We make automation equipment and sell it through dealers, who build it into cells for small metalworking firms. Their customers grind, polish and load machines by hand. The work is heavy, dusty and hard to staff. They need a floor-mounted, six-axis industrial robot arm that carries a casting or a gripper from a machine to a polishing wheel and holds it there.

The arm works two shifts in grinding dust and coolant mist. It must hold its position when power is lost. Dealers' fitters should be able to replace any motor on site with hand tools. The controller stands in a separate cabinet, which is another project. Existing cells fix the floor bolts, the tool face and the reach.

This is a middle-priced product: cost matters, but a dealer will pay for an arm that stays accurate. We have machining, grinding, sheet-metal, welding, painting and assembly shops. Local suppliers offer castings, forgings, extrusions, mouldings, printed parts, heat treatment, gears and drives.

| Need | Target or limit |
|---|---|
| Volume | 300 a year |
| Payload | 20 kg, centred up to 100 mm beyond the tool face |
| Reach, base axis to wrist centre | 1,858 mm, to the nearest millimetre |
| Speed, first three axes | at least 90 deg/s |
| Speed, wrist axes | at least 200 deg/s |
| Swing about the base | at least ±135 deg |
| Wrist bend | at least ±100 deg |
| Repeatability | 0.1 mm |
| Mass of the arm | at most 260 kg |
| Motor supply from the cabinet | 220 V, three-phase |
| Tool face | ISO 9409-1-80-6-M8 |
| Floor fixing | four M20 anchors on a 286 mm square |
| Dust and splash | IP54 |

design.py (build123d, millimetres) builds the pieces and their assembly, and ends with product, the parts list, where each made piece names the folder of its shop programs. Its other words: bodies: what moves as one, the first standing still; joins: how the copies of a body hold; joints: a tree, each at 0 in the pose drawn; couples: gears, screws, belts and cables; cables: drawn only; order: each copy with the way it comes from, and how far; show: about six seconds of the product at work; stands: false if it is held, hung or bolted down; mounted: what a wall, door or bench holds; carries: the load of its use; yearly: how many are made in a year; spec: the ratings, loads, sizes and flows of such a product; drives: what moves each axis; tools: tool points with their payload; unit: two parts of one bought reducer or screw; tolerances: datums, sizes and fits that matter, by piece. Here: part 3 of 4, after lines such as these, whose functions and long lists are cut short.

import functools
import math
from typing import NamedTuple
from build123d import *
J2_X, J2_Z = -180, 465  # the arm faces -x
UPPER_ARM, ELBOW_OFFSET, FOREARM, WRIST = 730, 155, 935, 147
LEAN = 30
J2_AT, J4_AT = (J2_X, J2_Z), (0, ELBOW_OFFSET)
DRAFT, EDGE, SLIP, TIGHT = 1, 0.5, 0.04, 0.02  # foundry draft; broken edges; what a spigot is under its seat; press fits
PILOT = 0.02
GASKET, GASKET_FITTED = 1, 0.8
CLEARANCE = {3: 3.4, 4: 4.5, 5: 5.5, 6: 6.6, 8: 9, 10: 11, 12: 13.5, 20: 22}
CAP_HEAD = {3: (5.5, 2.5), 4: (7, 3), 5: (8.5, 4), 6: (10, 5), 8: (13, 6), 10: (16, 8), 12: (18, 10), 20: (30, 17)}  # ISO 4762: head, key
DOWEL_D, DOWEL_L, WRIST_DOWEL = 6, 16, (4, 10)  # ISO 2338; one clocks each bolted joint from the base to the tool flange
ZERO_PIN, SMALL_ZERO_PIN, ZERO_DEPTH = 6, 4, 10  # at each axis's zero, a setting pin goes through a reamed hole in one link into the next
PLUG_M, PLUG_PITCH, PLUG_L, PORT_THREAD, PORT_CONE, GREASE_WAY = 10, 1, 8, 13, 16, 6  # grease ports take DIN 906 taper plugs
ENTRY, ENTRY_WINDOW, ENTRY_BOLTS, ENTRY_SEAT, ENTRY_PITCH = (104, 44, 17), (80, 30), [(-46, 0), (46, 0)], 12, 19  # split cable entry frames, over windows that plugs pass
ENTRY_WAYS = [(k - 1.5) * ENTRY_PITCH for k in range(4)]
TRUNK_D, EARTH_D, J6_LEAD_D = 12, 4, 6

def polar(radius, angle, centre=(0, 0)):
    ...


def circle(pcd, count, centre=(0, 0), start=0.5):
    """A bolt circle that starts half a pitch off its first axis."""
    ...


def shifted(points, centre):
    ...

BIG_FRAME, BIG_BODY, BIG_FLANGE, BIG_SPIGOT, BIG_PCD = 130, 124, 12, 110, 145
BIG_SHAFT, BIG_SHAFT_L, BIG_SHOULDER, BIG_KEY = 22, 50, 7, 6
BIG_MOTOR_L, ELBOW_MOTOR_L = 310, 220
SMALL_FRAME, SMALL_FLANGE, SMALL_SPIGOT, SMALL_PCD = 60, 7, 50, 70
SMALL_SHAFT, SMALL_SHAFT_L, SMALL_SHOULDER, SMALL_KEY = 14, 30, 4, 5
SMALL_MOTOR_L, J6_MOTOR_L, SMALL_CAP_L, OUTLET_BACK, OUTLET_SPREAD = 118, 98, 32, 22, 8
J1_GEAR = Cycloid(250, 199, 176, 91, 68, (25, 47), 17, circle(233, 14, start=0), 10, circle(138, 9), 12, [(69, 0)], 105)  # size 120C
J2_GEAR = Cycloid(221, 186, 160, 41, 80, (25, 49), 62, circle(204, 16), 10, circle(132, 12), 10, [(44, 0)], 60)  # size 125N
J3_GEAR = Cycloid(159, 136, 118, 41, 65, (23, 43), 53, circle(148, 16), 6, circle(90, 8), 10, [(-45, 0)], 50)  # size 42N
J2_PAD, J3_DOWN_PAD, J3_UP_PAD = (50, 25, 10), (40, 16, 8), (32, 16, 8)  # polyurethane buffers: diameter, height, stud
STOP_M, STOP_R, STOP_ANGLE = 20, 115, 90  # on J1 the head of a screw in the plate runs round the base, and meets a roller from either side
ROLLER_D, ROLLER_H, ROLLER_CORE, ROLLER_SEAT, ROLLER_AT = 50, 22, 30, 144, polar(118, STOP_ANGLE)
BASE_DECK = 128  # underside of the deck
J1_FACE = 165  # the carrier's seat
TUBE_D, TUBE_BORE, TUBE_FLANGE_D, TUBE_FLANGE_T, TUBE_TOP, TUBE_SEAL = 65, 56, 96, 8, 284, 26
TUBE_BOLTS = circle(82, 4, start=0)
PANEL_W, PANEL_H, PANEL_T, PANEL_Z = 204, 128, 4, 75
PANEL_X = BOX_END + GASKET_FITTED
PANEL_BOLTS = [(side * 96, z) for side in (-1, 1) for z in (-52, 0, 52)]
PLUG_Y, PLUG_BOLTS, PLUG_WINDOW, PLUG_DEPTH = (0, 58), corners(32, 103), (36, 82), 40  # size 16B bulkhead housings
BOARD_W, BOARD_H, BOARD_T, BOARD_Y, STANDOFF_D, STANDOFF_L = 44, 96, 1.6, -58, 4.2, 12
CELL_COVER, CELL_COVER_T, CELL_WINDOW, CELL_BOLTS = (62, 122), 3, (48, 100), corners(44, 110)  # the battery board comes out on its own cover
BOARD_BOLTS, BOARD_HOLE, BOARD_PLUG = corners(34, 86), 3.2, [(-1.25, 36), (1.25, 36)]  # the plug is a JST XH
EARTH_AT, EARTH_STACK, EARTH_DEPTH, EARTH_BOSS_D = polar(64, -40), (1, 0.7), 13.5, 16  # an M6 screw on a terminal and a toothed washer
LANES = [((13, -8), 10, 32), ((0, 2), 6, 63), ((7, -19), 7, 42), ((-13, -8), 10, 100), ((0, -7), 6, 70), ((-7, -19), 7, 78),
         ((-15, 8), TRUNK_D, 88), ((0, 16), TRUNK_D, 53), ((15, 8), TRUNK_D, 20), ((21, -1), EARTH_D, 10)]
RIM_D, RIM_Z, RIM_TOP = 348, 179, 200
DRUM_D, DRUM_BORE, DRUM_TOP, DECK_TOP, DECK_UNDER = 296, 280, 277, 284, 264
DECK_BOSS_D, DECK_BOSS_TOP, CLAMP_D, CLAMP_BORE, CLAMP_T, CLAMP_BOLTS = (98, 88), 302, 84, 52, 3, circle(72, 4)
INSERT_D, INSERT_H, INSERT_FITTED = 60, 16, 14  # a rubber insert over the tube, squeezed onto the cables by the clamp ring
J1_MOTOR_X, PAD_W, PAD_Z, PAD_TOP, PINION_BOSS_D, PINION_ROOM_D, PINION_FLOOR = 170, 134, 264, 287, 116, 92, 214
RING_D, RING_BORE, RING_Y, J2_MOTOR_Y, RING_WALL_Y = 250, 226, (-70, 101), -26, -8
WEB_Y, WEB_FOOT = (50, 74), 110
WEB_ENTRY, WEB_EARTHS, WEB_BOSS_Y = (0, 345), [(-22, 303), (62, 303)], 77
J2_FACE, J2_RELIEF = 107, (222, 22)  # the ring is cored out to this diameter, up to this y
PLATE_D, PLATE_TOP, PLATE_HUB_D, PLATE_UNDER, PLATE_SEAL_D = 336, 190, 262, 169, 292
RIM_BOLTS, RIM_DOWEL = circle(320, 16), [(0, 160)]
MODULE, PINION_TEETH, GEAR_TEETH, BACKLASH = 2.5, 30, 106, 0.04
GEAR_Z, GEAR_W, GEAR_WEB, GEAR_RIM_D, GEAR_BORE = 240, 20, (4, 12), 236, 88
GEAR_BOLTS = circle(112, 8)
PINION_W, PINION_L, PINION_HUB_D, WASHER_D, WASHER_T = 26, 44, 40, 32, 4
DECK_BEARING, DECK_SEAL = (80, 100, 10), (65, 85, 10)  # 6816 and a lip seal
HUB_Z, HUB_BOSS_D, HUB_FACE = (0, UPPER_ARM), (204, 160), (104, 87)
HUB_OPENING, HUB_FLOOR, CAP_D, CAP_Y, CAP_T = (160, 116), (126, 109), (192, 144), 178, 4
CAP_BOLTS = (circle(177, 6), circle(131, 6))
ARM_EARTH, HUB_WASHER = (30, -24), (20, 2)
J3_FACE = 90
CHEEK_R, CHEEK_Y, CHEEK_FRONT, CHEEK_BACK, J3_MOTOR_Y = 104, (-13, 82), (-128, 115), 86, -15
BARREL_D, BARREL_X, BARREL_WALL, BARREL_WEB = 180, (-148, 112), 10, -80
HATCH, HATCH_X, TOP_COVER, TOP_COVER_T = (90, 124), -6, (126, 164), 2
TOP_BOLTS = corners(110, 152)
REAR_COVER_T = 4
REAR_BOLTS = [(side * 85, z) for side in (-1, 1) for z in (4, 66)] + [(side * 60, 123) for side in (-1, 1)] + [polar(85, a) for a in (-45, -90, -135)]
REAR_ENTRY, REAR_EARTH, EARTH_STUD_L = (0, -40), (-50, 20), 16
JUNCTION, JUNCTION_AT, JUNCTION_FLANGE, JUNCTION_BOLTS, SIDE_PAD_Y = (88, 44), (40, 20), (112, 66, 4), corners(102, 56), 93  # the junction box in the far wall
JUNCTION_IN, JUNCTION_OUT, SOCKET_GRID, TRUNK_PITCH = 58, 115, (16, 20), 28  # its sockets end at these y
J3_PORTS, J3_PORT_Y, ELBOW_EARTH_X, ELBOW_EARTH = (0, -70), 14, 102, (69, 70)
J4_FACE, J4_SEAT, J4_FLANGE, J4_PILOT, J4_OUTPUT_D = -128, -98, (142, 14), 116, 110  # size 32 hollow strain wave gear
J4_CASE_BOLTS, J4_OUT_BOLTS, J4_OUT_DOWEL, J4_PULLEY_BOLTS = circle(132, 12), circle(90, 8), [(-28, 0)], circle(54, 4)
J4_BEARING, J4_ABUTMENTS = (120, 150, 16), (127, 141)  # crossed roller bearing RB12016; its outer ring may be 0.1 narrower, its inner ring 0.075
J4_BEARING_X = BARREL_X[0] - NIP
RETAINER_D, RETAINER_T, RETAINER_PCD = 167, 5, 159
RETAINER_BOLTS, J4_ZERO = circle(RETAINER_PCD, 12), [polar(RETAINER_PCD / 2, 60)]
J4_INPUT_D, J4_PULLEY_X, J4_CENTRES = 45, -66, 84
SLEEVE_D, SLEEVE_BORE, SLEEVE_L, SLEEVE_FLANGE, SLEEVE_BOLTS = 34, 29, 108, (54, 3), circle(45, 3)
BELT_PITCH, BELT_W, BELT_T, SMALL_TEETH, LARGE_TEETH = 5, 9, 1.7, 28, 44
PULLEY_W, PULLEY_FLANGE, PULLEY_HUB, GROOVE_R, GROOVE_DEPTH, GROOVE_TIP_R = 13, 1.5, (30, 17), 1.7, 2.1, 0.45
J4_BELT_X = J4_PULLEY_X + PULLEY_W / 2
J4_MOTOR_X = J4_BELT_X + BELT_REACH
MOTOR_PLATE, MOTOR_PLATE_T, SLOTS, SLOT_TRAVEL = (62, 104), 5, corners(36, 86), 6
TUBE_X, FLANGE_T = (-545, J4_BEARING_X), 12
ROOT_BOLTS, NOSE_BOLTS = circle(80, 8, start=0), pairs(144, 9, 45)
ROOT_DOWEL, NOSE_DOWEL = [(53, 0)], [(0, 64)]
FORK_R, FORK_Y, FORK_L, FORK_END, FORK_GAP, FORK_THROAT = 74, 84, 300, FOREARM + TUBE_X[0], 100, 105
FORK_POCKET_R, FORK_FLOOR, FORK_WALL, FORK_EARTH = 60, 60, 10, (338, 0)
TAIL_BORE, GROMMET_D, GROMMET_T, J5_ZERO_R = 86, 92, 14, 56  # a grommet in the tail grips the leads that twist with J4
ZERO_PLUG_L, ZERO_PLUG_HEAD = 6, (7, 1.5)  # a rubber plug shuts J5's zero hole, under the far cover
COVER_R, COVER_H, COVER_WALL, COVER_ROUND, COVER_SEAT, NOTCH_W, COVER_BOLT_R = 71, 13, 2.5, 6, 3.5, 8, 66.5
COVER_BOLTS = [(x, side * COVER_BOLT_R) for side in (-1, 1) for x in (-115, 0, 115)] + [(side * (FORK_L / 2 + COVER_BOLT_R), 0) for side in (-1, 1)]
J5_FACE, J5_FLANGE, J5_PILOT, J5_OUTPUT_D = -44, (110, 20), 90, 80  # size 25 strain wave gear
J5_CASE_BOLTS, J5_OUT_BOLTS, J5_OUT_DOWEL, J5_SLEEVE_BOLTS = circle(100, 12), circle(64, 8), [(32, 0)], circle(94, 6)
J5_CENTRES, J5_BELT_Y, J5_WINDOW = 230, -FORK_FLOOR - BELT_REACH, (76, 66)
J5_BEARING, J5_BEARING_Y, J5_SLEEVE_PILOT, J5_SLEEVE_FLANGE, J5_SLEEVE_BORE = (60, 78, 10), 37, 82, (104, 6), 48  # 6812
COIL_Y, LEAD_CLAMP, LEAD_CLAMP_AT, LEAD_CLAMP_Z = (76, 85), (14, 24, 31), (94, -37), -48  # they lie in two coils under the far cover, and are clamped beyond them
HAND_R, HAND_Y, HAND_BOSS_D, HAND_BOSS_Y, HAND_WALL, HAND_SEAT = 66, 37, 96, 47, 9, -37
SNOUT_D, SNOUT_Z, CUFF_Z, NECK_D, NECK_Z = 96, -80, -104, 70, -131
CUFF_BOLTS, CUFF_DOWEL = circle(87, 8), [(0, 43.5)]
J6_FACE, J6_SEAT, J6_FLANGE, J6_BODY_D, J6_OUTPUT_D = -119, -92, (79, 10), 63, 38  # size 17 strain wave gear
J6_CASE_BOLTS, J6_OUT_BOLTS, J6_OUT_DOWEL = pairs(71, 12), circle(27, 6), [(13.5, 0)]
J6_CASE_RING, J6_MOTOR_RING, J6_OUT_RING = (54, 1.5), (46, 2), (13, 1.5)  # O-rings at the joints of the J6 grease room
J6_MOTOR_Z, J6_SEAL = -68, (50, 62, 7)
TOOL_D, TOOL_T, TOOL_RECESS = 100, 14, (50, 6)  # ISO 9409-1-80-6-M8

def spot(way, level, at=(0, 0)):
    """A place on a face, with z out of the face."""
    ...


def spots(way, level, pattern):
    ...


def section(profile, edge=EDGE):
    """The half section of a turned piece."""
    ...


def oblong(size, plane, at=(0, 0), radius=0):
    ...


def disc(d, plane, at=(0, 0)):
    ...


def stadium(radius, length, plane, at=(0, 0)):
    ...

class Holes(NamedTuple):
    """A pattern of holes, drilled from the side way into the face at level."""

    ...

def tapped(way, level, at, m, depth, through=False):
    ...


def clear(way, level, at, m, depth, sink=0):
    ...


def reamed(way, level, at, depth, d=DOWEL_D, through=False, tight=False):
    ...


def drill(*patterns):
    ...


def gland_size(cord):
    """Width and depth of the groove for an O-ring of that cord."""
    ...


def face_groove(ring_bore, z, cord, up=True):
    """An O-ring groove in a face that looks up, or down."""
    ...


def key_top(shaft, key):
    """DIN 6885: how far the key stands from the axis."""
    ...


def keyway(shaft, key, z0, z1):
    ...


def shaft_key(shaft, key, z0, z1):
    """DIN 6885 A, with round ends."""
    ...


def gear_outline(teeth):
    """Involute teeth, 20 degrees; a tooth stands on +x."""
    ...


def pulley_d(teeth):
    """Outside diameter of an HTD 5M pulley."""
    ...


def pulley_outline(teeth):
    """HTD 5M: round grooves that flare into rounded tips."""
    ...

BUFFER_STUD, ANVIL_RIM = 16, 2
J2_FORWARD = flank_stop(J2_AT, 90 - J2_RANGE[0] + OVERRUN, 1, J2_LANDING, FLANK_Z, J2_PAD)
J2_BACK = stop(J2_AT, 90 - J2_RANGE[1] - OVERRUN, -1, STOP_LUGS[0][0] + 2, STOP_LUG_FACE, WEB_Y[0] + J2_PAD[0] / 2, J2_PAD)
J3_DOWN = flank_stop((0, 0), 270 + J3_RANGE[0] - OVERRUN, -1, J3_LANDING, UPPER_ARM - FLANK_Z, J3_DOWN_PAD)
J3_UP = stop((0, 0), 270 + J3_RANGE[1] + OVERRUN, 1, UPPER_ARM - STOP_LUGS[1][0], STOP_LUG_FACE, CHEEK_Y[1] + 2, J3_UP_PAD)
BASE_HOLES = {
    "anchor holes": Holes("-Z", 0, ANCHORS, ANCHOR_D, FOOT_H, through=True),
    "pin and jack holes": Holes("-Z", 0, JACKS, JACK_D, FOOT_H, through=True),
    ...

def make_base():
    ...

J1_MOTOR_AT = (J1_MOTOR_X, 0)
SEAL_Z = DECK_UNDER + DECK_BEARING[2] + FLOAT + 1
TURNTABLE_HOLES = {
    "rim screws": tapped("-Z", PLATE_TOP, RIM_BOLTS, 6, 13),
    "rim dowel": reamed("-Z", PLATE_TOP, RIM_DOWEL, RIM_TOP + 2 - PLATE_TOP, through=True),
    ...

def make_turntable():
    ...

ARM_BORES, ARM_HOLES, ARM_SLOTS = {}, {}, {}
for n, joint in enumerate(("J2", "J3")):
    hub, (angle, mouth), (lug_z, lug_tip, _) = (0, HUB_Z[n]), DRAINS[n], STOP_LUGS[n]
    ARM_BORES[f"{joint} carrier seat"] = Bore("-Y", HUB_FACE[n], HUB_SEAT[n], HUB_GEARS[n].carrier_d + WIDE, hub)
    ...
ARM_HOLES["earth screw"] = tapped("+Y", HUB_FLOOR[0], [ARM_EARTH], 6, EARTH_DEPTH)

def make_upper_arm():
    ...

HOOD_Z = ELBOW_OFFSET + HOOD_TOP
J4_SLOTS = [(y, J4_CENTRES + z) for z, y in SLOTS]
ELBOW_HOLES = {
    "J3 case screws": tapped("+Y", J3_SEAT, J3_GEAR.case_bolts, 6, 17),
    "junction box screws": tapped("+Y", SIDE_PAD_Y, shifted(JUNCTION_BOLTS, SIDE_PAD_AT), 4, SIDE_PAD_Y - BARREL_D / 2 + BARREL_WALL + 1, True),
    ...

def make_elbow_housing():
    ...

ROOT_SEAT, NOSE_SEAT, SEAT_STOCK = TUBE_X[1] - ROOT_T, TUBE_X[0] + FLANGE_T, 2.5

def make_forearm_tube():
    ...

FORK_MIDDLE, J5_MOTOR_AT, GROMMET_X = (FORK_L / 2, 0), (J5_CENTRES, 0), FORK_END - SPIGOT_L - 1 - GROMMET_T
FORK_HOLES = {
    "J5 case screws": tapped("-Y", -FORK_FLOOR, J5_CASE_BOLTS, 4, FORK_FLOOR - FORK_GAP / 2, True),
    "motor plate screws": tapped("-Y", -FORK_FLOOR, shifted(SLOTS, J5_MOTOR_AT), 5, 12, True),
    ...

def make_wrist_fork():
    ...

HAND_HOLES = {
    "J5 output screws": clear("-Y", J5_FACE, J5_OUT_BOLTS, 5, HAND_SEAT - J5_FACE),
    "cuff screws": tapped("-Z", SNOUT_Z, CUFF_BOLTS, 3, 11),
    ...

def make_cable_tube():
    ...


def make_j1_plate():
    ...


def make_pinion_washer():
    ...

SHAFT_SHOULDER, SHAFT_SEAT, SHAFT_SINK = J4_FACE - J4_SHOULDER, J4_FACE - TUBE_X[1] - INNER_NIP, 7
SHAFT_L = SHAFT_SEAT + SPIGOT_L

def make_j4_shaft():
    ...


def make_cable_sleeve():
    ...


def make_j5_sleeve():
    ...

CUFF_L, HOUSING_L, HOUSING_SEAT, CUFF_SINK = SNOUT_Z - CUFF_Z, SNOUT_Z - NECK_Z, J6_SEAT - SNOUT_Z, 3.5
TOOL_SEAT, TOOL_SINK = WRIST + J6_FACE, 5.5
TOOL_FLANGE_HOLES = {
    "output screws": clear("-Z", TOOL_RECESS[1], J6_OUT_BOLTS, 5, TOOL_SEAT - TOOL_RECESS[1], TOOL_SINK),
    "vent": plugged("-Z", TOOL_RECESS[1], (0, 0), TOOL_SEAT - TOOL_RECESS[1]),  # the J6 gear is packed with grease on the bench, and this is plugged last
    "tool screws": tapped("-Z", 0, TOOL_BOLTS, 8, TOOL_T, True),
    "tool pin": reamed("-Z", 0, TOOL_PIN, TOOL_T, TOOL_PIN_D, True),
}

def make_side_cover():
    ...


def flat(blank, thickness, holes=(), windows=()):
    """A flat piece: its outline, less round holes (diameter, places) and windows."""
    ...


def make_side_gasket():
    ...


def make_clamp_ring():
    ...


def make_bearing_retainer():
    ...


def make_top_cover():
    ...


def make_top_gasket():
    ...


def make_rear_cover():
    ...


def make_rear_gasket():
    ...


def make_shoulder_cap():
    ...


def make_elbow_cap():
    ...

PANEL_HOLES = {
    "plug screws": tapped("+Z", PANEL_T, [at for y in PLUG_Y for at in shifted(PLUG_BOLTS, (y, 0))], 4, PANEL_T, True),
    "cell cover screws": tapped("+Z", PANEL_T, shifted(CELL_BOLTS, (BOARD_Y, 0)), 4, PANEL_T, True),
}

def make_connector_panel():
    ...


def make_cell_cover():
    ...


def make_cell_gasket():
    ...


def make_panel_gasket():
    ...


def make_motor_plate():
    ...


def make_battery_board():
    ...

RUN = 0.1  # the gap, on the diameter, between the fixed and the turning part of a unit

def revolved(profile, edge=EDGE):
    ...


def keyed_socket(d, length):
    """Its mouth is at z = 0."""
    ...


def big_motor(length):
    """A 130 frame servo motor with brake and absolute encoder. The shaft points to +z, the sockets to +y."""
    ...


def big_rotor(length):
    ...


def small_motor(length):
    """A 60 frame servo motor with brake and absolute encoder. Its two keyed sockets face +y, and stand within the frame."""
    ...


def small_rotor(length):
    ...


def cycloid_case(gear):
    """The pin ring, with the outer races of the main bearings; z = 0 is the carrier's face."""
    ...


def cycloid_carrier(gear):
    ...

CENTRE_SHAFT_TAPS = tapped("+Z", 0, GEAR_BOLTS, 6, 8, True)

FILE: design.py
def centre_shaft():
    """The hollow input shaft of the J1 reducer; z = 0 is the centre gear's seat."""
    seat = GEAR_Z + GEAR_WEB[0]
    foot, shoulder = J1_FACE + 40 + RUN / 2 - seat, DECK_UNDER - seat
    with BuildPart() as part:
        revolve(section([(70, foot), (J1_GEAR.bore - RUN, foot), (J1_GEAR.bore - RUN, -8), (130, -8), (130, 0), (GEAR_BORE - SLIP, 0), (GEAR_BORE - SLIP, shoulder - 1), (DECK_BEARING[0] + 5, shoulder - 1, 0), (DECK_BEARING[0] + 5, shoulder, 0),
                         (DECK_BEARING[0] + TIGHT, shoulder), (DECK_BEARING[0] + TIGHT, shoulder + DECK_BEARING[2]), (70, shoulder + DECK_BEARING[2])]), Axis.Z)
        drill(CENTRE_SHAFT_TAPS)
    return part.part


GEAR_TIP_D, PINION_TIP_D = (MODULE * (teeth + 2) for teeth in (GEAR_TEETH, PINION_TEETH))


def centre_gear():
    low, high = GEAR_WEB
    with BuildPart() as part:
        revolve(section([(GEAR_BORE, low), (GEAR_RIM_D, low), (GEAR_RIM_D + 8, 0), (GEAR_TIP_D, 0), (GEAR_TIP_D, GEAR_W), (GEAR_RIM_D + 8, GEAR_W), (GEAR_RIM_D, high), (GEAR_BORE, high)]), Axis.Z)
        extrude(gear_outline(GEAR_TEETH), GEAR_W, mode=Mode.INTERSECT)
        drill(clear("+Z", high, GEAR_BOLTS, 6, high - low))
    return part.part


def j1_pinion():
    with BuildPart() as part:
        revolve(section([(BIG_SHAFT, 0), (PINION_TIP_D, 0), (PINION_TIP_D, PINION_W), (PINION_HUB_D, PINION_W), (PINION_HUB_D, PINION_L), (BIG_SHAFT, PINION_L)]), Axis.Z)
        extrude(gear_outline(PINION_TEETH), PINION_L, mode=Mode.INTERSECT)
        keyway(BIG_SHAFT, BIG_KEY, 0, PINION_L)
    return part.part


INPUT_L = (106, 91)  # J2, J3: from the motor's face


def input_gear(length):
    """The input gear of a cycloidal reducer, bored for the motor's shaft; z = 0 is the motor's face."""
    with BuildPart() as part:
        revolve(section([(BIG_SHAFT, BIG_SHOULDER), (40, BIG_SHOULDER), (40, 62), (28, 68), (28, length), (CLEARANCE[6], length, 0), (CLEARANCE[6], BIG_SHAFT_L + 1, 0), (BIG_SHAFT, BIG_SHAFT_L + 1)]), Axis.Z)
        keyway(BIG_SHAFT, BIG_KEY, BIG_SHOULDER, BIG_SHAFT_L + 1)
    return part.part


# Strain wave gears: z = 0 is the output's face, and the unit lies behind it.
J4_TAPS, J4_INPUT_TAPS = tapped("+Z", 0, J4_OUT_BOLTS, 6, 16), tapped("-Z", J4_FACE - J4_PULLEY_X, J4_PULLEY_BOLTS, 4, 9, True)
J5_TAPS, J6_TAPS = tapped("+Z", 0, J5_OUT_BOLTS, 5, 11), tapped("+Z", 0, J6_OUT_BOLTS, 5, 10)


def j4_case():
    seat, (flange_d, t), lip = J4_FACE - J4_SEAT, J4_FLANGE, J4_OUTPUT_D + RUN
    with BuildPart() as part:
        revolve(section([(J4_INPUT_D + RUN, -52), (90, -52), (90, -44), (J4_PILOT - PILOT, -44), (J4_PILOT - PILOT, seat), (flange_d, seat), (flange_d, seat + t), (122, seat + t), (122, -4), (lip, -4),
                         (lip, -23), (86 + RUN, -23), (86 + RUN, -40), (J4_INPUT_D + RUN, -40)]), Axis.Z)
        drill(clear("+Z", seat + t, J4_CASE_BOLTS, 5, t))
    return part.part


def j4_output():
    d = J4_OUTPUT_D - SLIP
    with BuildPart() as part:
        revolve(section([(82, -38), (86, -38), (86, -22), (d, -22), (d, 0), (37, 0), (37, -6), (J4_INPUT_D + RUN, -6), (J4_INPUT_D + RUN, -24), (82, -24)]), Axis.Z)
        drill(J4_TAPS, reamed("+Z", 0, J4_OUT_DOWEL, DOWEL_L / 2 + 0.5))  # a push fit, as no press may bear on the flexspline; the shaft shuts the dowel in
    return part.part


def j4_input():
    d, seat = J4_INPUT_D - SLIP, J4_INPUT_TAPS.level
    with BuildPart() as part:
        revolve(section([(36, seat - 14), (d, seat - 14), (d, seat), (62, seat), (62, seat + 9), (d, seat + 9), (d, RUN / 2 - 40), (52, RUN / 2 - 40), (52, -37), (82 - RUN, -37), (82 - RUN, -26), (d, -26), (d, -6.05), (36, -6.05)]), Axis.Z)
        drill(J4_INPUT_TAPS)
    return part.part


def j5_case():
    seat, (flange_d, t), lip = -FORK_FLOOR - J5_FACE, J5_FLANGE, J5_OUTPUT_D + RUN
    with BuildPart() as part:
        revolve(section([(17 + RUN, seat - t), (flange_d, seat - t), (flange_d, seat), (J5_PILOT - SLIP, seat), (J5_PILOT - SLIP, -6), (lip, -6), (lip, -7.95), (lip + 5, -7.95), (lip + 5, -12.05),
                         (lip, -12.05), (lip, -14), (66 + RUN, -14), (66 + RUN, -32), (17 + RUN, -32)], 0.4), Axis.Z)
        drill(clear("+Z", seat, J5_CASE_BOLTS, 4, t))
    return part.part


def j5_output():
    d = J5_OUTPUT_D - SLIP
    with BuildPart() as part:
        revolve(section([(62, -31), (66, -31), (66, -13.5), (d, -13.5, 0), (d, -12), (d + 5, -12), (d + 5, -8), (d, -8), (d, 0), (0, 0), (0, -7), (17 + RUN, -7), (17 + RUN, -14), (62, -14)]), Axis.Z)
        drill(J5_TAPS, reamed("+Z", 0, J5_OUT_DOWEL, WRIST_DOWEL[1] / 2 + 0.5, WRIST_DOWEL[0]))
    return part.part


J5_STUB_L, J5_KEY_L, J5_SHOULDER = PULLEY_W, 12, J5_BELT_Y + PULLEY_W / 2 - J5_FACE  # the input shaft runs through its pulley


def j5_input():
    d, end = SMALL_SHAFT - SLIP / 2, J5_SHOULDER - J5_STUB_L
    with BuildPart() as part:
        revolve(section([(0, end), (d, end), (d, J5_SHOULDER), (17, J5_SHOULDER), (17, RUN / 2 - 32), (24, RUN / 2 - 32), (24, -31), (62 - RUN, -31), (62 - RUN, -23), (17, -23), (17, -7.05), (0, -7.05)]), Axis.Z)
        shaft_key(SMALL_SHAFT, SMALL_KEY, end + 0.5, end + 0.5 + J5_KEY_L)
    return part.part


def j6_case():
    seat, (flange_d, t), lip = J6_FACE - J6_SEAT, J6_FLANGE, J6_OUTPUT_D + RUN
    with BuildPart() as part:
        revolve(section([(46 + RUN, seat - t), (flange_d - 0.2, seat - t), (flange_d - 0.2, seat), (J6_BODY_D - SLIP, seat), (J6_BODY_D - SLIP, -3), (lip, -3), (lip, -4.95), (52 + RUN, -4.95), (52 + RUN, -11.05), (46 + RUN, -11.05)]), Axis.Z)
        face_groove(J6_CASE_RING[0], seat - t, J6_CASE_RING[1], up=False)
        drill(clear("+Z", seat, J6_CASE_BOLTS, 4, t))
    return part.part


def j6_output():
    d = J6_OUTPUT_D - SLIP
    with BuildPart() as part:
        revolve(section([(42, -35), (46, -35), (46, -11), (52, -11), (52, -5), (d, -5), (d, 0), (10, 0), (10, -12.5), (42, -12.5)]), Axis.Z)
        face_groove(J6_OUT_RING[0], 0, J6_OUT_RING[1])
        drill(J6_TAPS, reamed("+Z", 0, J6_OUT_DOWEL, WRIST_DOWEL[1] / 2, WRIST_DOWEL[0], tight=True))
    return part.part


J6_SHAFT_END = J6_FACE - J6_MOTOR_Z + SMALL_SHAFT_L


def j6_input():
    end = J6_SHAFT_END
    with BuildPart() as part:
        revolve(section([(SMALL_SHAFT, end - 21), (24, end - 21), (24, -34), (42 - RUN, -34), (42 - RUN, -26), (24, -26), (24, end + 3), (CLEARANCE[5], end + 3, 0), (CLEARANCE[5], end, 0), (SMALL_SHAFT, end)]), Axis.Z)
        keyway(SMALL_SHAFT, SMALL_KEY, end - 21, end)
    return part.part


def bearing_ring(size, outer):
    hole, outside, width = size
    lip, track, rib = hole + (outside - hole) / 3 + RUN * outer, hole + (outside - hole) * 2 / 3 + RUN * outer, width / 4 + RUN / 2 * outer
    race = [(lip, 0), (lip, width / 2 - rib, 0), (track, width / 2 - rib, 0), (track, width / 2 + rib, 0), (lip, width / 2 + rib, 0), (lip, width)]
    return revolved([(outside - SLIP / 2, 0), (outside - SLIP / 2, width), *race[::-1]] if outer else [(hole, 0), *race, (hole, width)])


def lip_seal(size):
    shaft, outside, width = size[0], size[1] + 0.25, size[2]  # the rubber jacket stands over its seat
    return revolved([(shaft - 0.4, 1), (shaft + 4, 1), (shaft + 4, width - 2), (outside - 3, width - 2), (outside - 3, 0), (outside, 0), (outside, width), (shaft + 2, width), (shaft - 0.4, 2)], 0.3)


@functools.cache
def o_ring(hole, cord=2):
    with BuildPart() as part:
        Torus((hole + cord) / 2, cord / 2)
    return part.part


def pulley(teeth, hole, flanges):
    """The toothed ring stands on z = 0; flanges: where each starts."""
    extrude(pulley_outline(teeth), PULLEY_W)
    for z in flanges:
        extrude(disc(round(pulley_d(teeth) + 5), Plane.XY.offset(z)), PULLEY_FLANGE)
    extrude(disc(hole, Plane.XY), PULLEY_W, mode=Mode.SUBTRACT)


SET_SCREW_L = 6
SET_SCREW_TAP = tapped("+X", PULLEY_HUB[0] / 2, [(0, 2 - PULLEY_HUB[1] / 2)], 4, SET_SCREW_L, True)
J5_PULLEY_R = pulley_d(SMALL_TEETH) / 2
J5_PULLEY_TAP = tapped("+X", J5_PULLEY_R, [(0, PULLEY_W / 2)], 4, J5_PULLEY_R - key_top(SMALL_SHAFT, SMALL_KEY), True)  # from a groove down to the key


def motor_pulley():
    """Its hub stands against the shaft's shoulder."""
    hub_d, hub_l = PULLEY_HUB
    with BuildPart() as part:
        pulley(SMALL_TEETH, SMALL_SHAFT, (0, PULLEY_W - PULLEY_FLANGE))
        revolve(section([(SMALL_SHAFT, -hub_l), (hub_d, -hub_l), (hub_d, 0, 0), (SMALL_SHAFT, 0, 0)]), Axis.Z)
        keyway(SMALL_SHAFT, SMALL_KEY, -hub_l, PULLEY_W)
        drill(SET_SCREW_TAP)
    return part.part


def j4_pulley():
    with BuildPart() as part:
        pulley(LARGE_TEETH, J4_INPUT_D, (0,))
        drill(clear("+Z", PULLEY_W, J4_PULLEY_BOLTS, 4, PULLEY_W))
    return part.part


def j5_pulley():
    with BuildPart() as part:
        pulley(SMALL_TEETH, SMALL_SHAFT, (0, PULLEY_W - PULLEY_FLANGE))
        keyway(SMALL_SHAFT, SMALL_KEY, 0, PULLEY_W)
        drill(J5_PULLEY_TAP)
    return part.part


def toothed_belt(centres, big, small):
    """The belt's back, on the tips of two pulleys; the small one lies on +x."""
    with BuildPart() as part:
        for grow, mode in ((BELT_T, Mode.ADD), (0, Mode.SUBTRACT)):
            a, b = pulley_d(big) / 2 + grow, pulley_d(small) / 2 + grow
            turn = math.degrees(math.acos((a - b) / centres))
            with BuildSketch():
                with BuildLine():
                    ThreePointArc(polar(a, turn), (-a, 0), polar(a, -turn))
                    ThreePointArc(polar(b, turn, (centres, 0)), (centres + b, 0), polar(b, -turn, (centres, 0)))
                    for side in (turn, -turn):
                        Line(polar(a, side), polar(b, side, (centres, 0)))
                make_face()
            extrude(amount=BELT_W / 2, both=True, mode=mode)
    return part.part


def hexagon(across_flats, z):
    with BuildSketch(Plane.XY.offset(z)) as sketch:
        RegularPolygon(across_flats / 2, 6, major_radius=False)
    return sketch.sketch


@functools.cache
def screw(standard, m, length):
    head, key = CAP_HEAD[m]
    shank = [(0, -length), (m, -length, 0.1 * m), (m, 0)]
    with BuildPart() as part:
        if standard == "ISO4762":
            revolve(section([*shank, (head, 0, 0), (head, m, 0.1 * m), (0, m)]), Axis.Z)
            extrude(hexagon(key, m), -0.55 * m, mode=Mode.SUBTRACT)
        elif standard == "DIN6900":  # with a captive washer, whose underside is z = 0
            washer_d, t = HUB_WASHER
            revolve(section([(0, t - length), (m, t - length, 0.1 * m), (m, 0), (washer_d, 0, 0), (washer_d, t, 0), (head, t), (head, t + m, 0.1 * m), (0, t + m)]), Axis.Z)
            extrude(hexagon(key, t + m), -0.55 * m, mode=Mode.SUBTRACT)
        elif standard == "ISO7380":
            revolve(section([*shank, (1.9 * m, 0, 0), (1.9 * m, 0.1 * m), (1.55 * m, 0.35 * m), (0.8 * m, 0.55 * m), (0, 0.55 * m)], 0), Axis.Z)
            extrude(hexagon(0.6 * m, 0.55 * m), -0.35 * m, mode=Mode.SUBTRACT)
        else:
            revolve(section([*shank, (0, 0)], 0), Axis.Z)
            extrude(hexagon(m / 2, 0), -0.4 * m, mode=Mode.SUBTRACT)
    return part.part


def dowel(d, length):
    return revolved([(0, 0), (d, 0), (d, length), (0, length)], 0.6)


def nut():
    """ISO 4032, M6."""
    with BuildPart() as part:
        extrude(hexagon(10, 0), 5.2)
        Hole(3)
    return part.part


def entry_frame(*cables):
    """It opens in two, and a slit insert grips each cable."""
    with BuildPart() as part:
        add(flat(oblong(ENTRY[:2], Plane.XY, radius=4), ENTRY[2], [(d, [(x, 0)]) for x, d in zip(ENTRY_WAYS, cables) if d]))
        drill(clear("+Z", ENTRY[2], ENTRY_BOLTS, 5, ENTRY[2], ENTRY[2] - ENTRY_SEAT))
    return part.part


def stop_buffer(d, height, m):
    """Polyurethane, bonded to a steel plate with a stud."""
    return revolved([(0, -BUFFER_STUD), (m, -BUFFER_STUD, 1), (m, 0), (d, 0), (d, height, 1), (0, height)])


ROLLER_TAP = tapped("-Z", 0, [(0, 0)], STOP_M, ROLLER_H, True)


def stop_roller():
    return revolved([(STOP_M, 0, 0), (ROLLER_D, 0, 1), (ROLLER_D, ROLLER_H, 1), (STOP_M, ROLLER_H, 0)])


def bulkhead_plug():
    """A size 16B bulkhead housing with its insert and locking lever."""
    with BuildPart() as part:
        extrude(oblong((43, 113), Plane.XY, radius=5), 4)
        extrude(oblong((40, 92), Plane.XY, radius=4), 27)
        extrude(oblong((PLUG_WINDOW[0] - 2, PLUG_WINDOW[1] - 2), Plane.XY, radius=3), -PLUG_DEPTH)
        extrude(oblong((34, 84), Plane.XY.offset(27), radius=3), -10, mode=Mode.SUBTRACT)
        extrude(oblong((4, 70), Plane.XY.offset(12), (22, 0)), 12)
        with Locations((0, 0, 17)):
            with GridLocations(10, 12, 3, 6):
                Cylinder(1.5, 8, align=(Align.CENTER, Align.CENTER, Align.MIN))
        drill(clear("+Z", 4, PLUG_BOLTS, 4, 4))
    return part.part


def junction_socket(column, row):
    return (column - 2) * SOCKET_GRID[0], (row - 0.5) * SOCKET_GRID[1]


def junction_box():
    """Three trunks plug on outside; inside are the sockets of nine leads, and the earth terminals. z = 0 is its flange's seat."""
    inside, t = JUNCTION_IN - SIDE_PAD_Y, JUNCTION_FLANGE[2]
    with BuildPart() as part:
        extrude(oblong(JUNCTION_FLANGE[:2], Plane.XY, radius=5), t)
        extrude(oblong(JUNCTION, Plane.XY, radius=3), inside + 8)
        with Locations(*spots("+Z", JUNCTION_OUT - SIDE_PAD_Y, [(k * TRUNK_PITCH, 0) for k in (-1, 0, 1)])):
            add(keyed_socket(23, JUNCTION_OUT - SIDE_PAD_Y - t))
        with Locations(*spots("-Z", inside, [junction_socket(column, row) for column in range(5) for row in range(2)])):
            add(keyed_socket(14, 8))
        drill(clear("+Z", t, JUNCTION_BOLTS, 4, t))
    return part.part


def slit_insert(seat, height, ways):
    """Rubber, slit to each of its ways, which are (place, diameter)."""
    return flat(disc(seat + 0.6, Plane.XY), height, [(d, [place]) for place, d, *_ in ways])


def zero_plug():
    """z = 0 is the underside of its head; the stem stands over its hole."""
    stem, (head_d, head_t) = SMALL_ZERO_PIN + 0.3, ZERO_PLUG_HEAD
    return revolved([(0, -ZERO_PLUG_L), (stem, -ZERO_PLUG_L), (stem, 0), (head_d, 0, 0), (head_d, head_t), (0, head_t)])


WRIST_LANES = [((5.5, -5.5), J6_LEAD_D), ((5.5, 5.5), J6_LEAD_D), ((-5.5, -5.5), 7), ((-5.5, 5.5), 8), ((-11, 0), EARTH_D)]  # through J4: J6, J5 and earth
GROMMET_WAYS = [((2 * y, 2 * z), d) for (y, z), d in WRIST_LANES]
J6_SOCKETS = [(side * OUTLET_SPREAD, J6_MOTOR_Z + J6_MOTOR_L - OUTLET_BACK) for side in (-1, 1)]
LEAD_CLAMP_SEAT = LEAD_CLAMP[2] - 5


def lead_clamp():
    """Two ways, one above the other; z = 0 is its foot, and its screw stands on the axis."""
    beside = LEAD_CLAMP_AT[1] - LEAD_CLAMP_Z
    with BuildPart() as part:
        extrude(oblong(LEAD_CLAMP[:2], Plane.XY, (0, beside / 2), 2), LEAD_CLAMP[2])
        drill(clear("+Z", LEAD_CLAMP[2], [(0, 0)], 4, LEAD_CLAMP[2], LEAD_CLAMP[2] - LEAD_CLAMP_SEAT),
              Holes("+X", LEAD_CLAMP[0] / 2, [(beside, y - FORK_FLOOR) for y in COIL_Y], J6_LEAD_D, LEAD_CLAMP[0]))
    return part.part


def ring_terminal():
    with BuildPart() as part:
        extrude(stadium(5.5, 12, Plane.XY, (6, 0)), EARTH_STACK[0])
        Hole(3.2)
        extrude(oblong((8, 5), Plane.XY, (15, 0)), 5)
    return part.part


# ================================================================ where everything stands
WORLD = Location()
ARM = Location((J2_X, 0, J2_Z), (0, LEAN, 0))
ELBOW = ARM * Pos(0, 0, UPPER_ARM)
ROLL = ELBOW * Pos(0, 0, ELBOW_OFFSET)
HAND = ROLL * Pos(-FOREARM, 0, 0)

J1_UNIT, J1_DRIVE = spot("-Z", J1_FACE), spot("-Z", PAD_TOP, J1_MOTOR_AT)
PINION_TURN = Rot(0, 0, 180 / PINION_TEETH)
PINION_Z = PAD_TOP - BIG_SHOULDER - PINION_L
J2_DRIVE, J3_DRIVE = spot("+Y", J2_MOTOR_Y, J2_AT), ELBOW * spot("+Y", J3_MOTOR_Y)
J4_UNIT, J4_DRIVE = ROLL * spot("-X", J4_FACE), ROLL * spot("-X", J4_MOTOR_X, (0, J4_CENTRES))
J5_UNIT, J5_DRIVE = HAND * spot("+Y", J5_FACE), HAND * spot("-Y", -FORK_FLOOR, J5_MOTOR_AT)
J6_UNIT, J6_DRIVE = HAND * spot("-Z", J6_FACE), HAND * spot("-Z", J6_MOTOR_Z)
HALF_TURN = Rot(0, 0, 180)
MOTOR_PULLEYS = [drive * Pos(0, 0, SMALL_SHOULDER + PULLEY_HUB[1]) for drive in (J4_DRIVE, J5_DRIVE * HALF_TURN)]
J5_PULLEY = HAND * spot("-Y", J5_BELT_Y + PULLEY_W / 2)
PANEL, REAR = spot("+X", PANEL_X, (0, PANEL_Z)), ROLL * spot("+X", BARREL_X[1] + GASKET_FITTED)
TOP = ELBOW * Pos(HATCH_X, 0, HOOD_Z + GASKET_FITTED)
COVERS = [HAND * spot(way, side * (FORK_Y + GASKET_FITTED), FORK_MIDDLE) for way, side in (("-Y", -1), ("+Y", 1))]
CAPS = [ARM * spot("+Y", CAP_Y, (0, z)) for z in HUB_Z]
ENTRIES = [spot("+Y", WEB_Y[1], WEB_ENTRY), *[cap * Pos(0, 0, CAP_T) * HALF_TURN for cap in CAPS], REAR * Pos(*REAR_ENTRY, REAR_COVER_T)]
JUNCTION_BOX, CLAMP_PLACE = ROLL * spot("+Y", SIDE_PAD_Y, JUNCTION_AT), HAND * spot("+Y", FORK_FLOOR, LEAD_CLAMP_AT)
SLEEVE = J4_UNIT * Pos(0, 0, SHAFT_L)
UNDER = Pos(0, 0, -(GASKET + GASKET_FITTED) / 2)  # a gasket under its cover
CELL_HATCH = PANEL * Pos(BOARD_Y, 0, PANEL_T + GASKET_FITTED)
BOARD = CELL_HATCH * spot("-Z", CELL_COVER_T - STANDOFF_L)
EARTHS = {  # body and place of each earth terminal, which points along x; the last lies on a stud
    "base": ("base", spot("-Z", BASE_DECK, EARTH_AT)),
    "web out": ("turntable", spot("+Y", WEB_BOSS_Y, WEB_EARTHS[0])), "web in": ("turntable", spot("+Y", WEB_BOSS_Y, WEB_EARTHS[1]) * Rot(0, 0, -90)),
    "upper arm": ("upper arm", ARM * spot("+Y", HUB_FLOOR[0], ARM_EARTH) * HALF_TURN), "elbow": ("elbow", ROLL * spot("+X", ELBOW_EARTH_X, ELBOW_EARTH) * HALF_TURN),
    "forearm": ("forearm", HAND * spot("+Y", FORK_FLOOR, FORK_EARTH) * HALF_TURN), "rear cover": ("elbow", REAR * spot("-Z", 0, REAR_EARTH) * Rot(0, 0, 90))}
EARTH_PLACES, OVER_TERMINAL = [place for _, place in EARTHS.values()], Pos(0, 0, sum(EARTH_STACK))


def on(frame, way, level, pattern):
    return [frame * place for place in spots(way, level, pattern)]


def motor_screws(drive, flange, pcd):
    return on(drive, "-Z", -flange, circle(pcd, 4))


def plugs(frame, patterns):
    """A plug lies just under the mouth of each grease port."""
    return [frame * holes.places[0] * Pos(0, 0, -3 if holes.run else -EDGE) for holes in patterns.values() if holes.fine]


# Cap screws are class 12.9. All but the earth screws go in with medium threadlocker, which also seals the holes that are tapped through.
# name: standard, thread, length, body, places
SCREWS = {
    "J1 carrier screw": ("ISO4762", 12, 55, "base", spots("-Z", BASE_DECK, J1_GEAR.carrier_bolts)),
    "Roller screw": ("ISO4762", STOP_M, 35, "base", [spot("-Z", BASE_DECK, ROLLER_AT)]),
    "Base grease plug": ("DIN906", PLUG_M, PLUG_L, "base", plugs(WORLD, BASE_HOLES)),
    "Cable tube screw": ("ISO4762", 6, 20, "base", spots("-Z", BASE_DECK - TUBE_FLANGE_T, TUBE_BOLTS)),
    "Earth screw": ("ISO4762", 6, 12, None, [place * OVER_TERMINAL for place in EARTH_PLACES[:-1]]),
    "Panel screw": ("ISO4762", 5, 12, "base", on(PANEL, "+Z", PANEL_T, PANEL_BOLTS)),
    "Plug screw": ("ISO4762", 4, 8, "base", on(PANEL, "+Z", PANEL_T + 4, PANEL_HOLES["plug screws"].at)),
    "Board screw": ("ISO4762", 3, 6, "base", on(BOARD, "+Z", BOARD_T, BOARD_BOLTS)),
    "Cell cover screw": ("ISO4762", 4, 8, "base", on(CELL_HATCH, "+Z", CELL_COVER_T, CELL_BOLTS)),
    "J1 case screw": ("ISO4762", 10, 35, "turntable", spots("+Z", J1_FACE + J1_GEAR.flange[1], J1_GEAR.case_bolts)),
    "Stop screw": ("ISO4762", STOP_M, 20, "turntable", [spot("-Z", PLATE_UNDER, polar(-STOP_R, STOP_ANGLE))]),
    "Clamp screw": ("ISO4762", 5, 12, "turntable", spots("+Z", DECK_BOSS_TOP + CLAMP_T, CLAMP_BOLTS)),
    "Entry screw": ("ISO4762", 5, 20, None, [place for entry in ENTRIES for place in on(entry, "+Z", ENTRY_SEAT, ENTRY_BOLTS)]),
    "Rim screw": ("ISO4762", 6, 20, "turntable", spots("-Z", RIM_Z, RIM_BOLTS)),
    "Centre gear screw": ("ISO4762", 6, 16, "J1 input", spots("+Z", GEAR_Z + GEAR_WEB[1], GEAR_BOLTS)),
    "Pinion screw": ("ISO4762", 6, 20, "J1 rotor", [spot("-Z", PINION_Z - WASHER_T, J1_MOTOR_AT)]),
    "J1 motor screw": ("ISO4762", 8, 25, "turntable", motor_screws(J1_DRIVE, BIG_FLANGE, BIG_PCD)),
    "J2 motor screw": ("ISO4762", 8, 25, "turntable", motor_screws(J2_DRIVE, BIG_FLANGE, BIG_PCD)),
    "J2 case screw": ("ISO4762", 10, 40, "turntable", spots("+Y", J2_FACE - J2_GEAR.flange[0], shifted(J2_GEAR.case_bolts, J2_AT))),
    "J2 input screw": ("ISO4762", 6, 70, "J2 rotor", [J2_DRIVE * Pos(0, 0, INPUT_L[0])]),
    "Turntable grease plug": ("DIN906", PLUG_M, PLUG_L, "turntable", plugs(WORLD, TURNTABLE_HOLES)),
    "J2 carrier screw": ("DIN6900", 10, 35, "upper arm", on(ARM, "+Y", HUB_FLOOR[0], J2_GEAR.carrier_bolts)),
    "J3 carrier screw": ("DIN6900", 10, 35, "upper arm", on(ELBOW, "+Y", HUB_FLOOR[1], J3_GEAR.carrier_bolts)),
    "Drain plug": ("DIN906", PLUG_M, PLUG_L, "upper arm", plugs(ARM, ARM_HOLES)),
    "Cap screw": ("ISO7380", 5, 12, "upper arm", [place for cap, bolts in zip(CAPS, CAP_BOLTS) for place in on(cap, "+Z", CAP_T, bolts)]),
    "J3 case screw": ("ISO4762", 6, 35, "elbow", on(ELBOW, "+Y", J3_FACE - J3_GEAR.flange[0], J3_GEAR.case_bolts)),
    "J3 motor screw": ("ISO4762", 8, 25, "elbow", motor_screws(J3_DRIVE, BIG_FLANGE, BIG_PCD)),
    "J3 input screw": ("ISO4762", 6, 55, "J3 rotor", [J3_DRIVE * Pos(0, 0, INPUT_L[1])]),
    "Elbow grease plug": ("DIN906", PLUG_M, PLUG_L, "elbow", plugs(ELBOW, ELBOW_HOLES)),
    "J4 case screw": ("ISO4762", 5, 25, "elbow", on(ROLL, "-X", J4_SEAT - J4_FLANGE[1], J4_CASE_BOLTS)),
    "J4 pulley screw": ("ISO4762", 4, 20, "J4 input", on(ROLL, "+X", J4_PULLEY_X + PULLEY_W, J4_PULLEY_BOLTS)),
    "J4 motor screw": ("ISO4762", 5, 12, "elbow", motor_screws(J4_DRIVE, SMALL_FLANGE, SMALL_PCD)),
    "J4 plate screw": ("ISO4762", 5, 16, "elbow", on(ROLL, "+X", J4_MOTOR_X, J4_SLOTS)),
    "Top cover screw": ("ISO4762", 6, 12, "elbow", on(TOP, "+Z", TOP_COVER_T, TOP_BOLTS)),
    "Rear cover screw": ("ISO7380", 4, 12, "elbow", on(REAR, "+Z", REAR_COVER_T, REAR_BOLTS)),
    "Junction box screw": ("ISO4762", 4, 12, "elbow", on(JUNCTION_BOX, "+Z", JUNCTION_FLANGE[2], JUNCTION_BOLTS)),
    "Retainer screw": ("ISO4762", 4, 16, "elbow", on(ROLL, "-X", J4_BEARING_X - RETAINER_T, RETAINER_BOLTS)),
    "J4 output screw": ("ISO4762", 6, 25, "forearm", on(J4_UNIT, "+Z", SHAFT_SEAT - SHAFT_SINK, J4_OUT_BOLTS)),
    "Cable sleeve screw": ("ISO4762", 3, 8, "forearm", on(SLEEVE, "+Z", SLEEVE_FLANGE[1], SLEEVE_BOLTS)),
    "Root screw": ("ISO4762", 8, 40, "forearm", on(ROLL, "-X", ROOT_SEAT, ROOT_BOLTS)),
    "Nose screw": ("ISO4762", 6, 25, "forearm", on(ROLL, "+X", NOSE_SEAT, NOSE_BOLTS)),

    "J5 case screw": ("ISO4762", 4, 30, "forearm", on(HAND, "-Y", -FORK_FLOOR - J5_FLANGE[1], J5_CASE_BOLTS)),
    "J5 sleeve screw": ("ISO4762", 4, 16, "forearm", on(HAND, "+Y", FORK_FLOOR + J5_SLEEVE_FLANGE[1], J5_SLEEVE_BOLTS)),
    "Lead clamp screw": ("ISO4762", 4, 35, "forearm", [CLAMP_PLACE * Pos(0, 0, LEAD_CLAMP_SEAT)]),
    "J5 pulley screw": ("ISO4026", 4, SET_SCREW_L, "J5 input", on(J5_PULLEY, "+X", key_top(SMALL_SHAFT, SMALL_KEY) + SET_SCREW_L, J5_PULLEY_TAP.at)),
    "J5 motor screw": ("ISO4762", 5, 12, "forearm", motor_screws(J5_DRIVE, SMALL_FLANGE, SMALL_PCD)),
    "J5 plate screw": ("ISO4762", 5, 16, "forearm", on(J5_DRIVE, "+Z", MOTOR_PLATE_T, SLOTS)),
    "Side cover screw": ("ISO4762", 4, 12, "forearm", [place for cover in COVERS for place in on(cover, "+Z", COVER_SEAT, COVER_BOLTS)]),
    "J5 output screw": ("ISO4762", 5, 16, "wrist", on(HAND, "+Y", HAND_SEAT, J5_OUT_BOLTS)),
    "Wrist plug": ("DIN906", PLUG_M, PLUG_L, "wrist", plugs(HAND, HAND_HOLES)),
    "Cuff screw": ("ISO4762", 3, 30, "wrist", on(HAND, "-Z", CUFF_Z + CUFF_SINK, CUFF_BOLTS)),
    "J6 case screw": ("ISO4762", 4, 30, "wrist", on(HAND, "+Z", J6_MOTOR_Z, J6_CASE_BOLTS)),
    "J6 motor screw": ("ISO4762", 5, 16, "wrist", motor_screws(J6_DRIVE, SMALL_FLANGE, SMALL_PCD)),
    "J6 input screw": ("ISO4762", 5, 12, "J6 rotor", [J6_UNIT * Pos(0, 0, J6_SHAFT_END + 3)]),
    "Tool flange screw": ("ISO4762", 5, 25, "flange", on(HAND, "-Z", TOOL_RECESS[1] + TOOL_SINK - WRIST, J6_OUT_BOLTS)),
    "Flange plug": ("DIN906", PLUG_M, PLUG_L, "flange", plugs(HAND * Pos(0, 0, -WRIST), TOOL_FLANGE_HOLES)),
    "Pulley set screw": ("ISO4026", 4, SET_SCREW_L, None, [place * SET_SCREW_TAP.places[0] for place in MOTOR_PULLEYS]),
}


def fitted(name):
    standard, m, length, _, places = SCREWS[name]
    return [place * screw(standard, m, length) for place in places]


def seal_bore(d, cord=2):
    """The O-ring for a groove in that diameter."""
    return round(d - 2 * gland_size(cord)[1])


def washer(hole, outside, thickness):
    return revolved([(hole, 0), (outside, 0), (outside, thickness), (hole, thickness)], 0)


def dowel_at(frame, way, level, pattern, length=DOWEL_L):
    return frame * spot(way, level, pattern[0]) * Pos(0, 0, -length / 2)


def in_face(cord):
    """An O-ring in the groove of a face."""
    return Pos(0, 0, -gland_size(cord)[1] / 2)


J3_LEADS = (8, 6, 7)  # power, brake, encoder

if __name__ == "__main__":
    large_motor, large_rotor = big_motor(BIG_MOTOR_L), big_rotor(BIG_MOTOR_L)
    wrist_motor, wrist_rotor = small_motor(SMALL_MOTOR_L), small_rotor(SMALL_MOTOR_L)
    motor_plate, drive_pulley, side_cover, side_gasket = make_motor_plate(), motor_pulley(), make_side_cover(), make_side_gasket()
    pin, wrist_pin, j2_buffer, plug, standoff = dowel(DOWEL_D, DOWEL_L), dowel(*WRIST_DOWEL), stop_buffer(*J2_PAD), bulkhead_plug(), washer(3, STANDOFF_D, STANDOFF_L)
    terminal, toothed_washer, trunk_entry = ring_terminal(), washer(6.4, 11, EARTH_STACK[1]), entry_frame(TRUNK_D, TRUNK_D, TRUNK_D, EARTH_D)
    assembly = Compound(children=[
        # base
        WORLD * make_base(),  # Base-1
        Pos(*ROLLER_AT, ROLLER_SEAT) * stop_roller(),  # Stop roller-1
        J1_UNIT * cycloid_carrier(J1_GEAR),  # J1 reducer carrier-1
        J1_UNIT * in_face(2) * o_ring(J1_GEAR.face_seal_d),  # J1 carrier O-ring-1
        dowel_at(WORLD, "+Z", J1_FACE, J1_GEAR.dowel) * pin,  # Dowel-1
        Pos(0, 0, BASE_DECK) * make_cable_tube(),  # Cable tube-1
        Pos(0, 0, BASE_DECK + TUBE_SEAL) * o_ring(seal_bore(TUBE_D)),  # Tube O-ring-1
        *[place * terminal for place in EARTH_PLACES],  # Earth terminal
        *[place * Pos(0, 0, EARTH_STACK[0]) * toothed_washer for place in EARTH_PLACES],  # Toothed washer
        PANEL * UNDER * make_panel_gasket(),  # Panel gasket-1
        PANEL * make_connector_panel(),  # Connector panel-1
        PANEL * Pos(PLUG_Y[0], 0, PANEL_T) * plug,  # Power connector-1
        PANEL * Pos(PLUG_Y[1], 0, PANEL_T) * plug,  # Signal connector-1
        CELL_HATCH * UNDER * make_cell_gasket(),  # Cell gasket-1
        CELL_HATCH * make_cell_cover(),  # Cell cover-1
        *[place * standoff for place in on(CELL_HATCH, "-Z", CELL_COVER_T, BOARD_BOLTS)],  # Standoff
        BOARD * make_battery_board(),  # Battery board-1
        *fitted("J1 carrier screw"),  # J1 carrier screw
        *fitted("Cable tube screw"),  # Cable tube screw
        *fitted("Earth screw"),  # Earth screw
        *fitted("Panel screw"),  # Panel screw
        *fitted("Plug screw"),  # Plug screw
        *fitted("Board screw"),  # Board screw
        *fitted("Cell cover screw"),  # Cell cover screw
        *fitted("Roller screw"),  # Roller screw
        *fitted("Base grease plug"),  # Base grease plug
        # J1
        J1_UNIT * cycloid_case(J1_GEAR),  # J1 reducer case-1
        J1_UNIT * Pos(0, 0, -J1_GEAR.seal_depth) * o_ring(seal_bore(J1_GEAR.pilot_d)),  # J1 case O-ring-1
        Pos(0, 0, GEAR_Z + GEAR_WEB[0]) * centre_shaft(),  # J1 reducer input-1
        Pos(0, 0, PLATE_TOP) * make_j1_plate(),  # J1 plate-1
        Pos(0, 0, PLATE_TOP) * in_face(3) * o_ring(PLATE_SEAL_D, 3),  # Plate O-ring-1
        dowel_at(WORLD, "+Z", PLATE_TOP, RIM_DOWEL) * pin,  # Dowel-6
        Pos(0, 0, GEAR_Z) * centre_gear(),  # Centre gear-1
        Pos(0, 0, DECK_UNDER) * bearing_ring(DECK_BEARING, False),  # Deck bearing inner ring-1
        Pos(0, 0, DECK_UNDER) * bearing_ring(DECK_BEARING, True),  # Deck bearing outer ring-1
        Pos(0, 0, SEAL_Z) * lip_seal(DECK_SEAL),  # Deck seal-1
        WORLD * make_turntable(),  # Turntable-1
        Pos(0, 0, DECK_BOSS_TOP - (INSERT_H + INSERT_FITTED) / 2) * slit_insert(INSERT_D, INSERT_H, LANES),  # Harness clamp-1
        Pos(0, 0, DECK_BOSS_TOP) * make_clamp_ring(),  # Clamp ring-1
        J1_DRIVE * large_motor,  # Large motor-1
        J1_DRIVE * PINION_TURN * large_rotor,  # Large motor rotor-1
        Pos(J1_MOTOR_X, 0, PINION_Z) * PINION_TURN.inverse() * j1_pinion(),  # J1 pinion-1
        Pos(J1_MOTOR_X, 0, PINION_Z - WASHER_T) * make_pinion_washer(),  # Pinion washer-1
        *[drive * Pos(0, 0, 3) * o_ring(seal_bore(BIG_SPIGOT)) for drive in (J1_DRIVE, J2_DRIVE, J3_DRIVE)],  # Motor O-ring
        *fitted("J1 case screw"),  # J1 case screw
        *fitted("Stop screw"),  # Stop screw
        *fitted("Rim screw"),  # Rim screw
        *fitted("Centre gear screw"),  # Centre gear screw
        *fitted("Pinion screw"),  # Pinion screw
        *fitted("J1 motor screw"),  # J1 motor screw
        *fitted("Turntable grease plug"),  # Turntable grease plug
        *fitted("Clamp screw"),  # Clamp screw
        # J2
        spot("+Y", J2_FACE, J2_AT) * cycloid_case(J2_GEAR),  # J2 reducer case-1
        ARM * spot("+Y", J2_FACE) * cycloid_carrier(J2_GEAR),  # J2 reducer carrier-1
        J2_DRIVE * input_gear(INPUT_L[0]),  # J2 reducer input-1
        spot("+Y", J2_FACE - J2_GEAR.seal_depth, J2_AT) * o_ring(seal_bore(J2_GEAR.pilot_d)),  # J2 case O-ring-1
        ARM * spot("+Y", J2_FACE) * in_face(2) * o_ring(J2_GEAR.face_seal_d),  # J2 carrier O-ring-1
        J2_DRIVE * large_motor,  # Large motor-2
        J2_DRIVE * large_rotor,  # Large motor rotor-2
        *[end.seat * j2_buffer for end in (J2_FORWARD, J2_BACK)],  # J2 buffer
        *[place * trunk_entry for place in ENTRIES[:2]],  # Trunk entry
        ARM * make_upper_arm(),  # Upper arm-1
        dowel_at(ARM, "-Y", J2_FACE, J2_GEAR.dowel) * pin,  # Dowel-2
        CAPS[0] * make_shoulder_cap(),  # Shoulder cap-1
        CAPS[1] * make_elbow_cap(),  # Elbow cap-1
        ENTRIES[2] * entry_frame(TRUNK_D, TRUNK_D, TRUNK_D),  # Elbow entry-1
        *fitted("J2 case screw"),  # J2 case screw
        *fitted("J2 motor screw"),  # J2 motor screw
        *fitted("J2 input screw"),  # J2 input screw
        *fitted("J2 carrier screw"),  # J2 carrier screw
        *fitted("Drain plug"),  # Drain plug
        *fitted("Cap screw"),  # Cap screw
        *fitted("Entry screw"),  # Entry screw
        # J3
        ELBOW * make_elbow_housing(),  # Elbow housing-1
        ELBOW * J3_DOWN.seat * stop_buffer(*J3_DOWN_PAD),  # J3 lower buffer-1
        ELBOW * J3_UP.seat * stop_buffer(*J3_UP_PAD),  # J3 upper buffer-1
        ELBOW * spot("+Y", J3_FACE) * cycloid_case(J3_GEAR),  # J3 reducer case-1
        ELBOW * spot("+Y", J3_FACE) * cycloid_carrier(J3_GEAR),  # J3 reducer carrier-1
        J3_DRIVE * input_gear(INPUT_L[1]),  # J3 reducer input-1
        ELBOW * spot("+Y", J3_FACE - J3_GEAR.seal_depth) * o_ring(seal_bore(J3_GEAR.pilot_d)),  # J3 case O-ring-1
        ELBOW * spot("+Y", J3_FACE) * in_face(2) * o_ring(J3_GEAR.face_seal_d),  # J3 carrier O-ring-1
        dowel_at(ELBOW, "-Y", J3_FACE, J3_GEAR.dowel) * pin,  # Dowel-3
        J3_DRIVE * Rot(0, 0, -90) * big_motor(ELBOW_MOTOR_L),  # Elbow motor-1
        J3_DRIVE * big_rotor(ELBOW_MOTOR_L),  # Elbow motor rotor-1
        *fitted("J3 case screw"),  # J3 case screw
        *fitted("J3 carrier screw"),  # J3 carrier screw
        *fitted("J3 motor screw"),  # J3 motor screw
        *fitted("J3 input screw"),  # J3 input screw
        *fitted("Elbow grease plug"),  # Elbow grease plug
        # J4
        J4_UNIT * j4_case(),  # J4 gear case-1
        J4_UNIT * j4_output(),  # J4 gear output-1
        J4_UNIT * j4_input(),  # J4 gear input-1
        ROLL * spot("+X", J4_PULLEY_X) * j4_pulley(),  # J4 pulley-1
        ROLL * spot("+X", J4_BEARING_X) * bearing_ring(J4_BEARING, False),  # J4 bearing inner ring-1
        ROLL * spot("+X", J4_BEARING_X) * bearing_ring(J4_BEARING, True),  # J4 bearing outer ring-1
        ROLL * spot("+X", J4_BEARING_X - RETAINER_T) * make_bearing_retainer(),  # Bearing retainer-1
        J4_UNIT * make_j4_shaft(),  # J4 shaft-1
        dowel_at(J4_UNIT, "+Z", 0, J4_OUT_DOWEL) * pin,  # Dowel-7
        SLEEVE * make_cable_sleeve(),  # Cable sleeve-1
        J4_DRIVE * Rot(0, 0, 90) * motor_plate,  # Motor plate-1
        J4_DRIVE * Rot(0, 0, 90) * wrist_motor,  # Wrist motor-1
        J4_DRIVE * wrist_rotor,  # Wrist motor rotor-1
        *[place * drive_pulley for place in MOTOR_PULLEYS],  # Motor pulley
        ROLL * spot("+X", J4_BELT_X) * Rot(0, 0, 90) * toothed_belt(J4_CENTRES, LARGE_TEETH, SMALL_TEETH),  # J4 belt-1
        TOP * UNDER * make_top_gasket(),  # Top gasket-1
        TOP * make_top_cover(),  # Top cover-1
        REAR * UNDER * make_rear_gasket(),  # Rear gasket-1
        REAR * make_rear_cover(),  # Rear cover-1
        REAR * spot("-Z", REAR_COVER_T, REAR_EARTH) * dowel(6, EARTH_STUD_L),  # Earth stud-1
        EARTH_PLACES[-1] * OVER_TERMINAL * nut(),  # Earth nut-1
        ENTRIES[3] * entry_frame(*J3_LEADS),  # Lead entry-1
        JUNCTION_BOX * junction_box(),  # Junction box-1
        *fitted("J4 case screw"),  # J4 case screw
        *fitted("J4 pulley screw"),  # J4 pulley screw
        *fitted("J4 output screw"),  # J4 output screw
        *fitted("Cable sleeve screw"),  # Cable sleeve screw
        *fitted("J4 motor screw"),  # J4 motor screw
        *fitted("J4 plate screw"),  # J4 plate screw
        *fitted("Pulley set screw"),  # Pulley set screw
        *fitted("Top cover screw"),  # Top cover screw
        *fitted("Rear cover screw"),  # Rear cover screw
        *fitted("Junction box screw"),  # Junction box screw
        *fitted("Retainer screw"),  # Retainer screw
        # forearm and J5
        ROLL * make_forearm_tube(),  # Forearm tube-1
        dowel_at(ROLL, "-X", J4_FACE - SHAFT_SEAT, ROOT_DOWEL) * pin,  # Dowel-4
        dowel_at(ROLL, "+X", TUBE_X[0], NOSE_DOWEL) * pin,  # Dowel-5
        HAND * make_wrist_fork(),  # Wrist fork-1
        J5_UNIT * j5_case(),  # J5 gear case-1
        J5_UNIT * j5_output(),  # J5 gear output-1
        J5_UNIT * j5_input(),  # J5 gear input-1
        J5_PULLEY * j5_pulley(),  # J5 pulley-1
        J5_DRIVE * motor_plate,  # Motor plate-2
        J5_DRIVE * Rot(0, 0, -90) * wrist_motor,  # Wrist motor-2
        J5_DRIVE * HALF_TURN * wrist_rotor,  # Wrist motor rotor-2
        HAND * spot("-Y", J5_BELT_Y) * toothed_belt(J5_CENTRES, SMALL_TEETH, SMALL_TEETH),  # J5 belt-1
        HAND * spot("+Y", FORK_FLOOR) * make_j5_sleeve(),  # J5 sleeve-1
        HAND * spot("+Y", J5_BEARING_Y) * bearing_ring(J5_BEARING, False),  # J5 bearing inner ring-1
        HAND * spot("+Y", J5_BEARING_Y) * bearing_ring(J5_BEARING, True),  # J5 bearing outer ring-1
        HAND * spot("+X", GROMMET_X) * slit_insert(GROMMET_D, GROMMET_T, GROMMET_WAYS),  # Tail grommet-1
        CLAMP_PLACE * lead_clamp(),  # Lead clamp-1
        HAND * FORK_HOLES["zero hole"].places[0] * zero_plug(),  # Zero plug-1
        *[place * UNDER * side_gasket for place in COVERS],  # Side gasket
        *[place * side_cover for place in COVERS],  # Side cover
        *fitted("Root screw"),  # Root screw
        *fitted("Nose screw"),  # Nose screw
        *fitted("J5 case screw"),  # J5 case screw
        *fitted("J5 sleeve screw"),  # J5 sleeve screw
        *fitted("J5 motor screw"),  # J5 motor screw
